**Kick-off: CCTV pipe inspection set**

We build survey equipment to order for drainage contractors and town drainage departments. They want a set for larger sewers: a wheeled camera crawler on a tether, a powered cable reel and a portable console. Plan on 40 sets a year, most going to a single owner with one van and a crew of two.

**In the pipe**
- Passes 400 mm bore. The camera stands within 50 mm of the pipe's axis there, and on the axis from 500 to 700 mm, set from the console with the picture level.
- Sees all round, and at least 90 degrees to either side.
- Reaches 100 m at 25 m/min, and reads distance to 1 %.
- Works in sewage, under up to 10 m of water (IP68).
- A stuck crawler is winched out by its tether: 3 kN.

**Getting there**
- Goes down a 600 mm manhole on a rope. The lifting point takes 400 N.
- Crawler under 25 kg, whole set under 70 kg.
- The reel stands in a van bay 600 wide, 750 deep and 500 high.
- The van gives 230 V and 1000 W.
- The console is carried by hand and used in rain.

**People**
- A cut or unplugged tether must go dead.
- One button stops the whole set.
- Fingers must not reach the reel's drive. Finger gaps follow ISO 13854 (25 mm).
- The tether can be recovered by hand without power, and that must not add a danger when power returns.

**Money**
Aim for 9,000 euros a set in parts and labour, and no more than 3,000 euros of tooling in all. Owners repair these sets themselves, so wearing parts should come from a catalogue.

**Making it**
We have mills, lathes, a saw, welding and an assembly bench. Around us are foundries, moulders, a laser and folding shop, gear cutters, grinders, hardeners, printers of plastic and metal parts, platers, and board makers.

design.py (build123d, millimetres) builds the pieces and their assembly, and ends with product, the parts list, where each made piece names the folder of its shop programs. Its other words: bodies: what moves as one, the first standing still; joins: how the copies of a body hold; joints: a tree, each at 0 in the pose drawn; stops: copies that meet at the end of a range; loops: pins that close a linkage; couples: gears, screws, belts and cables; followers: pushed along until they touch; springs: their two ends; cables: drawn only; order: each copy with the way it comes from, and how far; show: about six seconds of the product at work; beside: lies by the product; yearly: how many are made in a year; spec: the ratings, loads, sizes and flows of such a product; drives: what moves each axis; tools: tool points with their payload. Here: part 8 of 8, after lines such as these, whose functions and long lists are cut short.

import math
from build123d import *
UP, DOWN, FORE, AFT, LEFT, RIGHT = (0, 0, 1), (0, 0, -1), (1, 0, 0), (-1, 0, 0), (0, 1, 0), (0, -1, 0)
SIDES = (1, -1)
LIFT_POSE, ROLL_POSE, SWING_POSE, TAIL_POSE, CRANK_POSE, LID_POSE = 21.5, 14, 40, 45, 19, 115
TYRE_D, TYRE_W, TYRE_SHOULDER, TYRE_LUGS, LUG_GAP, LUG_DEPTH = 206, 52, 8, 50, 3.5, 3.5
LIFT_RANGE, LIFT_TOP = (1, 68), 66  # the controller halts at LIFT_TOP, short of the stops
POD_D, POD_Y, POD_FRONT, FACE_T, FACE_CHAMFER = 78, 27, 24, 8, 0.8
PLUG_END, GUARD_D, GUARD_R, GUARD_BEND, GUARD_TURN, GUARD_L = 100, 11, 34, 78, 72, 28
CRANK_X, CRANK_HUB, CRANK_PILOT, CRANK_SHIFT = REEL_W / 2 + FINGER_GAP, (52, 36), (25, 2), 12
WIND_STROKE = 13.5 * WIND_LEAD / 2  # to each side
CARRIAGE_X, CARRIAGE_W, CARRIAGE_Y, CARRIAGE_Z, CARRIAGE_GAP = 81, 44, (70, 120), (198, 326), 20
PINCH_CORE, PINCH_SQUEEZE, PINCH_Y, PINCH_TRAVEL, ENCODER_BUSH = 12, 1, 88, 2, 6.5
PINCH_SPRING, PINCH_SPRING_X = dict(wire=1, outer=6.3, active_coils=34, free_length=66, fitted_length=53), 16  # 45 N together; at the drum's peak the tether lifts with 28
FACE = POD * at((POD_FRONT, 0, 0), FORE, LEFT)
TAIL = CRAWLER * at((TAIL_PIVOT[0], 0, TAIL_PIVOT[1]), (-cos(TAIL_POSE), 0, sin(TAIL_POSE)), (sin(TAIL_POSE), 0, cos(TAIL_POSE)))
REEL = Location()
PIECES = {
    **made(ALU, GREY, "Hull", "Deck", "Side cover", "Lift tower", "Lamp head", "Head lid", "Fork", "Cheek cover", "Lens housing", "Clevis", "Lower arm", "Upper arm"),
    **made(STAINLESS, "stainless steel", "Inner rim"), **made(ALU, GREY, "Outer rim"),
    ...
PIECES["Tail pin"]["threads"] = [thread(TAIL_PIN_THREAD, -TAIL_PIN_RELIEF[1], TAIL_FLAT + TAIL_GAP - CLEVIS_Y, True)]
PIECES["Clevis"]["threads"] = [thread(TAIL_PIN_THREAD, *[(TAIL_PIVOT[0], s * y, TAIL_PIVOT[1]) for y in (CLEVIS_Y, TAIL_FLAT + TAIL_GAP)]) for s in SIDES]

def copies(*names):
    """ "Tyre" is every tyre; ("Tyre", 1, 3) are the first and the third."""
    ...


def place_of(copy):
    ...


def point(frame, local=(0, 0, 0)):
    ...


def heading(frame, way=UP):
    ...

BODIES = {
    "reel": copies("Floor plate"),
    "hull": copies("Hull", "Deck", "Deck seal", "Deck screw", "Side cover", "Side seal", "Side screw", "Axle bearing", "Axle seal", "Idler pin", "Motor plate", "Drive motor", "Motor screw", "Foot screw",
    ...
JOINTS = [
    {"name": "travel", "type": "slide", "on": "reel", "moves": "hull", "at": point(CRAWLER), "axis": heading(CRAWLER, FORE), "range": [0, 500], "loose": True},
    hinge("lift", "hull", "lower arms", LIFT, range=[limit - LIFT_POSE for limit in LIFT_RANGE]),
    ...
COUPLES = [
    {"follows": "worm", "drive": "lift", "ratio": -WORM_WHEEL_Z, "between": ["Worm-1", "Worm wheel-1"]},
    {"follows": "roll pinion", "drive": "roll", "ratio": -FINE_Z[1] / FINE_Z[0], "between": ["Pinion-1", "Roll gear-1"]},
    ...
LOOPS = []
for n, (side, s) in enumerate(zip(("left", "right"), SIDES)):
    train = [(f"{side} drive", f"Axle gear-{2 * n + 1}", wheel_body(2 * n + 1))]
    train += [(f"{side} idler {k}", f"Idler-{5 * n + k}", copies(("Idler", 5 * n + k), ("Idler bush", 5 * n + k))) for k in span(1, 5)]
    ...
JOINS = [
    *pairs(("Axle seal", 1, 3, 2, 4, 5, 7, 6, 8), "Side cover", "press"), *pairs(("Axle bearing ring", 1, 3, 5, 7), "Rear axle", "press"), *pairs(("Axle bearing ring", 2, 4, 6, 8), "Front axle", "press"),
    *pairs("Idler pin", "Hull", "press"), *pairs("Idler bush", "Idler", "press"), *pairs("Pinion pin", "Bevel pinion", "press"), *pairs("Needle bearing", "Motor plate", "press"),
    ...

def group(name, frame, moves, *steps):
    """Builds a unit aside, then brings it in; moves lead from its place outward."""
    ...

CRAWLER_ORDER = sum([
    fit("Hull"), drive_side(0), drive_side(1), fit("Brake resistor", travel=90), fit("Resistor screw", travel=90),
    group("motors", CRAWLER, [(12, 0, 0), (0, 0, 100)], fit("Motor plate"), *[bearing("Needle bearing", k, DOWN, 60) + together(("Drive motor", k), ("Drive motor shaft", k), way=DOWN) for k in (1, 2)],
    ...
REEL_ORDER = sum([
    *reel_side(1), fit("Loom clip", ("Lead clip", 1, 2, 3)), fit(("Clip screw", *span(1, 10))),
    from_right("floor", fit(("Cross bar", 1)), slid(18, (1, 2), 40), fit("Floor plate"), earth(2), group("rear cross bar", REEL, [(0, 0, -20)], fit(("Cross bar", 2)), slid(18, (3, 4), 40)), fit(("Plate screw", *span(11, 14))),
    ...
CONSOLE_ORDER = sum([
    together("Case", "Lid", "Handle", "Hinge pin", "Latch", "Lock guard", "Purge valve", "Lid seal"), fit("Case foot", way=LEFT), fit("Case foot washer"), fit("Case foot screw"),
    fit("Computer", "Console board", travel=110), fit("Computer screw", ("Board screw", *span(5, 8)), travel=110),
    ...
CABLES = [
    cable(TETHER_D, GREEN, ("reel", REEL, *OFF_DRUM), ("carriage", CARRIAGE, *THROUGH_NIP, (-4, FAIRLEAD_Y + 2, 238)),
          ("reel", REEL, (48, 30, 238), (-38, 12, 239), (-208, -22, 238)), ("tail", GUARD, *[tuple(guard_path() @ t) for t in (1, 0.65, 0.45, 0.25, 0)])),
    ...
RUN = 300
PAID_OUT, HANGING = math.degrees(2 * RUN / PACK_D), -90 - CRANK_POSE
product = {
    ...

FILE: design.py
    "pieces": PIECES,
    "bodies": BODIES,
    "joins": JOINS,

    "joints": JOINTS,
    "stops": [{"joint": "tail", "at": limit, "between": ["Tail body-1", "Clevis-1"]} for limit in (-TAIL_POSE, 90 - TAIL_POSE)]
    + [{"joint": "level wind", "at": s * WIND_STROKE - CARRIAGE_X, "between": ["Follower-1", "Wind screw-1"]} for s in SIDES]
    + [{"joint": "lift", "at": LIFT_RANGE[1] - LIFT_POSE, "between": ["Upper arm-1", "Stop pin-1"]}]
    + [{"joint": "crank.slide", "at": shift, "between": ["Crank hub-1", stop]} for shift, stop in ((0, "Crank pin-1"), (CRANK_SHIFT, "Crank washer-1"))]
    + [{"joint": "pinch", "at": s * PINCH_TRAVEL, "between": ["Pinch pin-1", "Carriage-1"]} for s in SIDES]
    + [{"joint": "lid", "at": limit, "between": ["Lid-1", "Case-1"]} for limit in (0, LID_POSE)],
    "springs": [{"copy": copy, "from": ["carriage", point(place_of(copy), (0, 0, PINCH_SPRING["fitted_length"]))], "to": ["pinch pin", point(place_of(copy))]} for copy in copies("Pinch spring")],
    "followers": [{"joint": "detent", "between": ["Plunger ball-1", "Drum shaft-1"], "toward": -1}],
    "loops": LOOPS,
    "couples": COUPLES,
    "drives": [
        *[{"joint": f"{side} drive", "by": [f"Drive motor-{k}", f"Drive motor shaft-{k}"], "rated": 10, "peak": 16, "speed": 290} for k, side in ((1, "left"), (2, "right"))],
        {"joint": "lift", "by": ["Lift motor-1", "Lift motor shaft-1"], "rated": 14, "peak": 28, "speed": 6},
        {"joint": "roll", "by": ["Roll motor-1", "Roll motor shaft-1"], "rated": 0.75, "peak": 1.2, "speed": 45},
        {"joint": "swing", "by": ["Swing motor-1", "Swing motor shaft-1"], "rated": 0.39, "peak": 0.6, "speed": 27},
        {"joint": "drum", "by": ["Reel gearhead-1", "Reel motor shaft-1"], "rated": 11.5, "peak": 23, "speed": 405},
    ],
    "tools": [{"on": "Face plate-1", "at": point(FACE, (0, 0, FACE_T)), "payload_kg": 0}],  # it carries nothing but its own camera and lamps
    "beside": ["Case-1"],
    "cables": CABLES,
    "order": REEL_ORDER + group("console", REEL, [(0, 0, 300)], CONSOLE_ORDER) + group("crawler", REEL, [(0, 0, 300)], CRAWLER_ORDER),
    "show": [
        {"move": {"lift": LIFT_RANGE[0] - LIFT_POSE, "swing": -SWING_POSE, "roll": -ROLL_POSE, "crank.slide": CRANK_SHIFT}, "seconds": 1},
        {"move": {"crank.turn": HANGING}, "seconds": 0.5},
        {"light": True, "seconds": 0.3},
        {"move": {"travel": RUN, "left drive": math.degrees(2 * RUN / TYRE_D), "right drive": math.degrees(2 * RUN / TYRE_D), "drum": PAID_OUT, "crank.turn": HANGING - PAID_OUT}, "seconds": 2, "steady": True},
        {"move": {"lift": LIFT_TOP - LIFT_POSE, "swing": 90 - SWING_POSE}, "seconds": 1.5},
        {"move": {"roll": 360 - ROLL_POSE}, "seconds": 2},
    ],
    "spec": {"grams": 59000, "volts": 230, "watts": 1000,
             "loads": [{"on": "Tether plug-1", "newtons": 3000, "way": heading(TAIL), "at": point(TAIL, (0, 0, PLUG_END))},  # a stuck crawler is hauled out by its tether, with a winch
                       {"on": "Eye bolt-1", "newtons": 400, "way": list(UP)}]},  # twice the crawler's weight, on the lowering rope
}
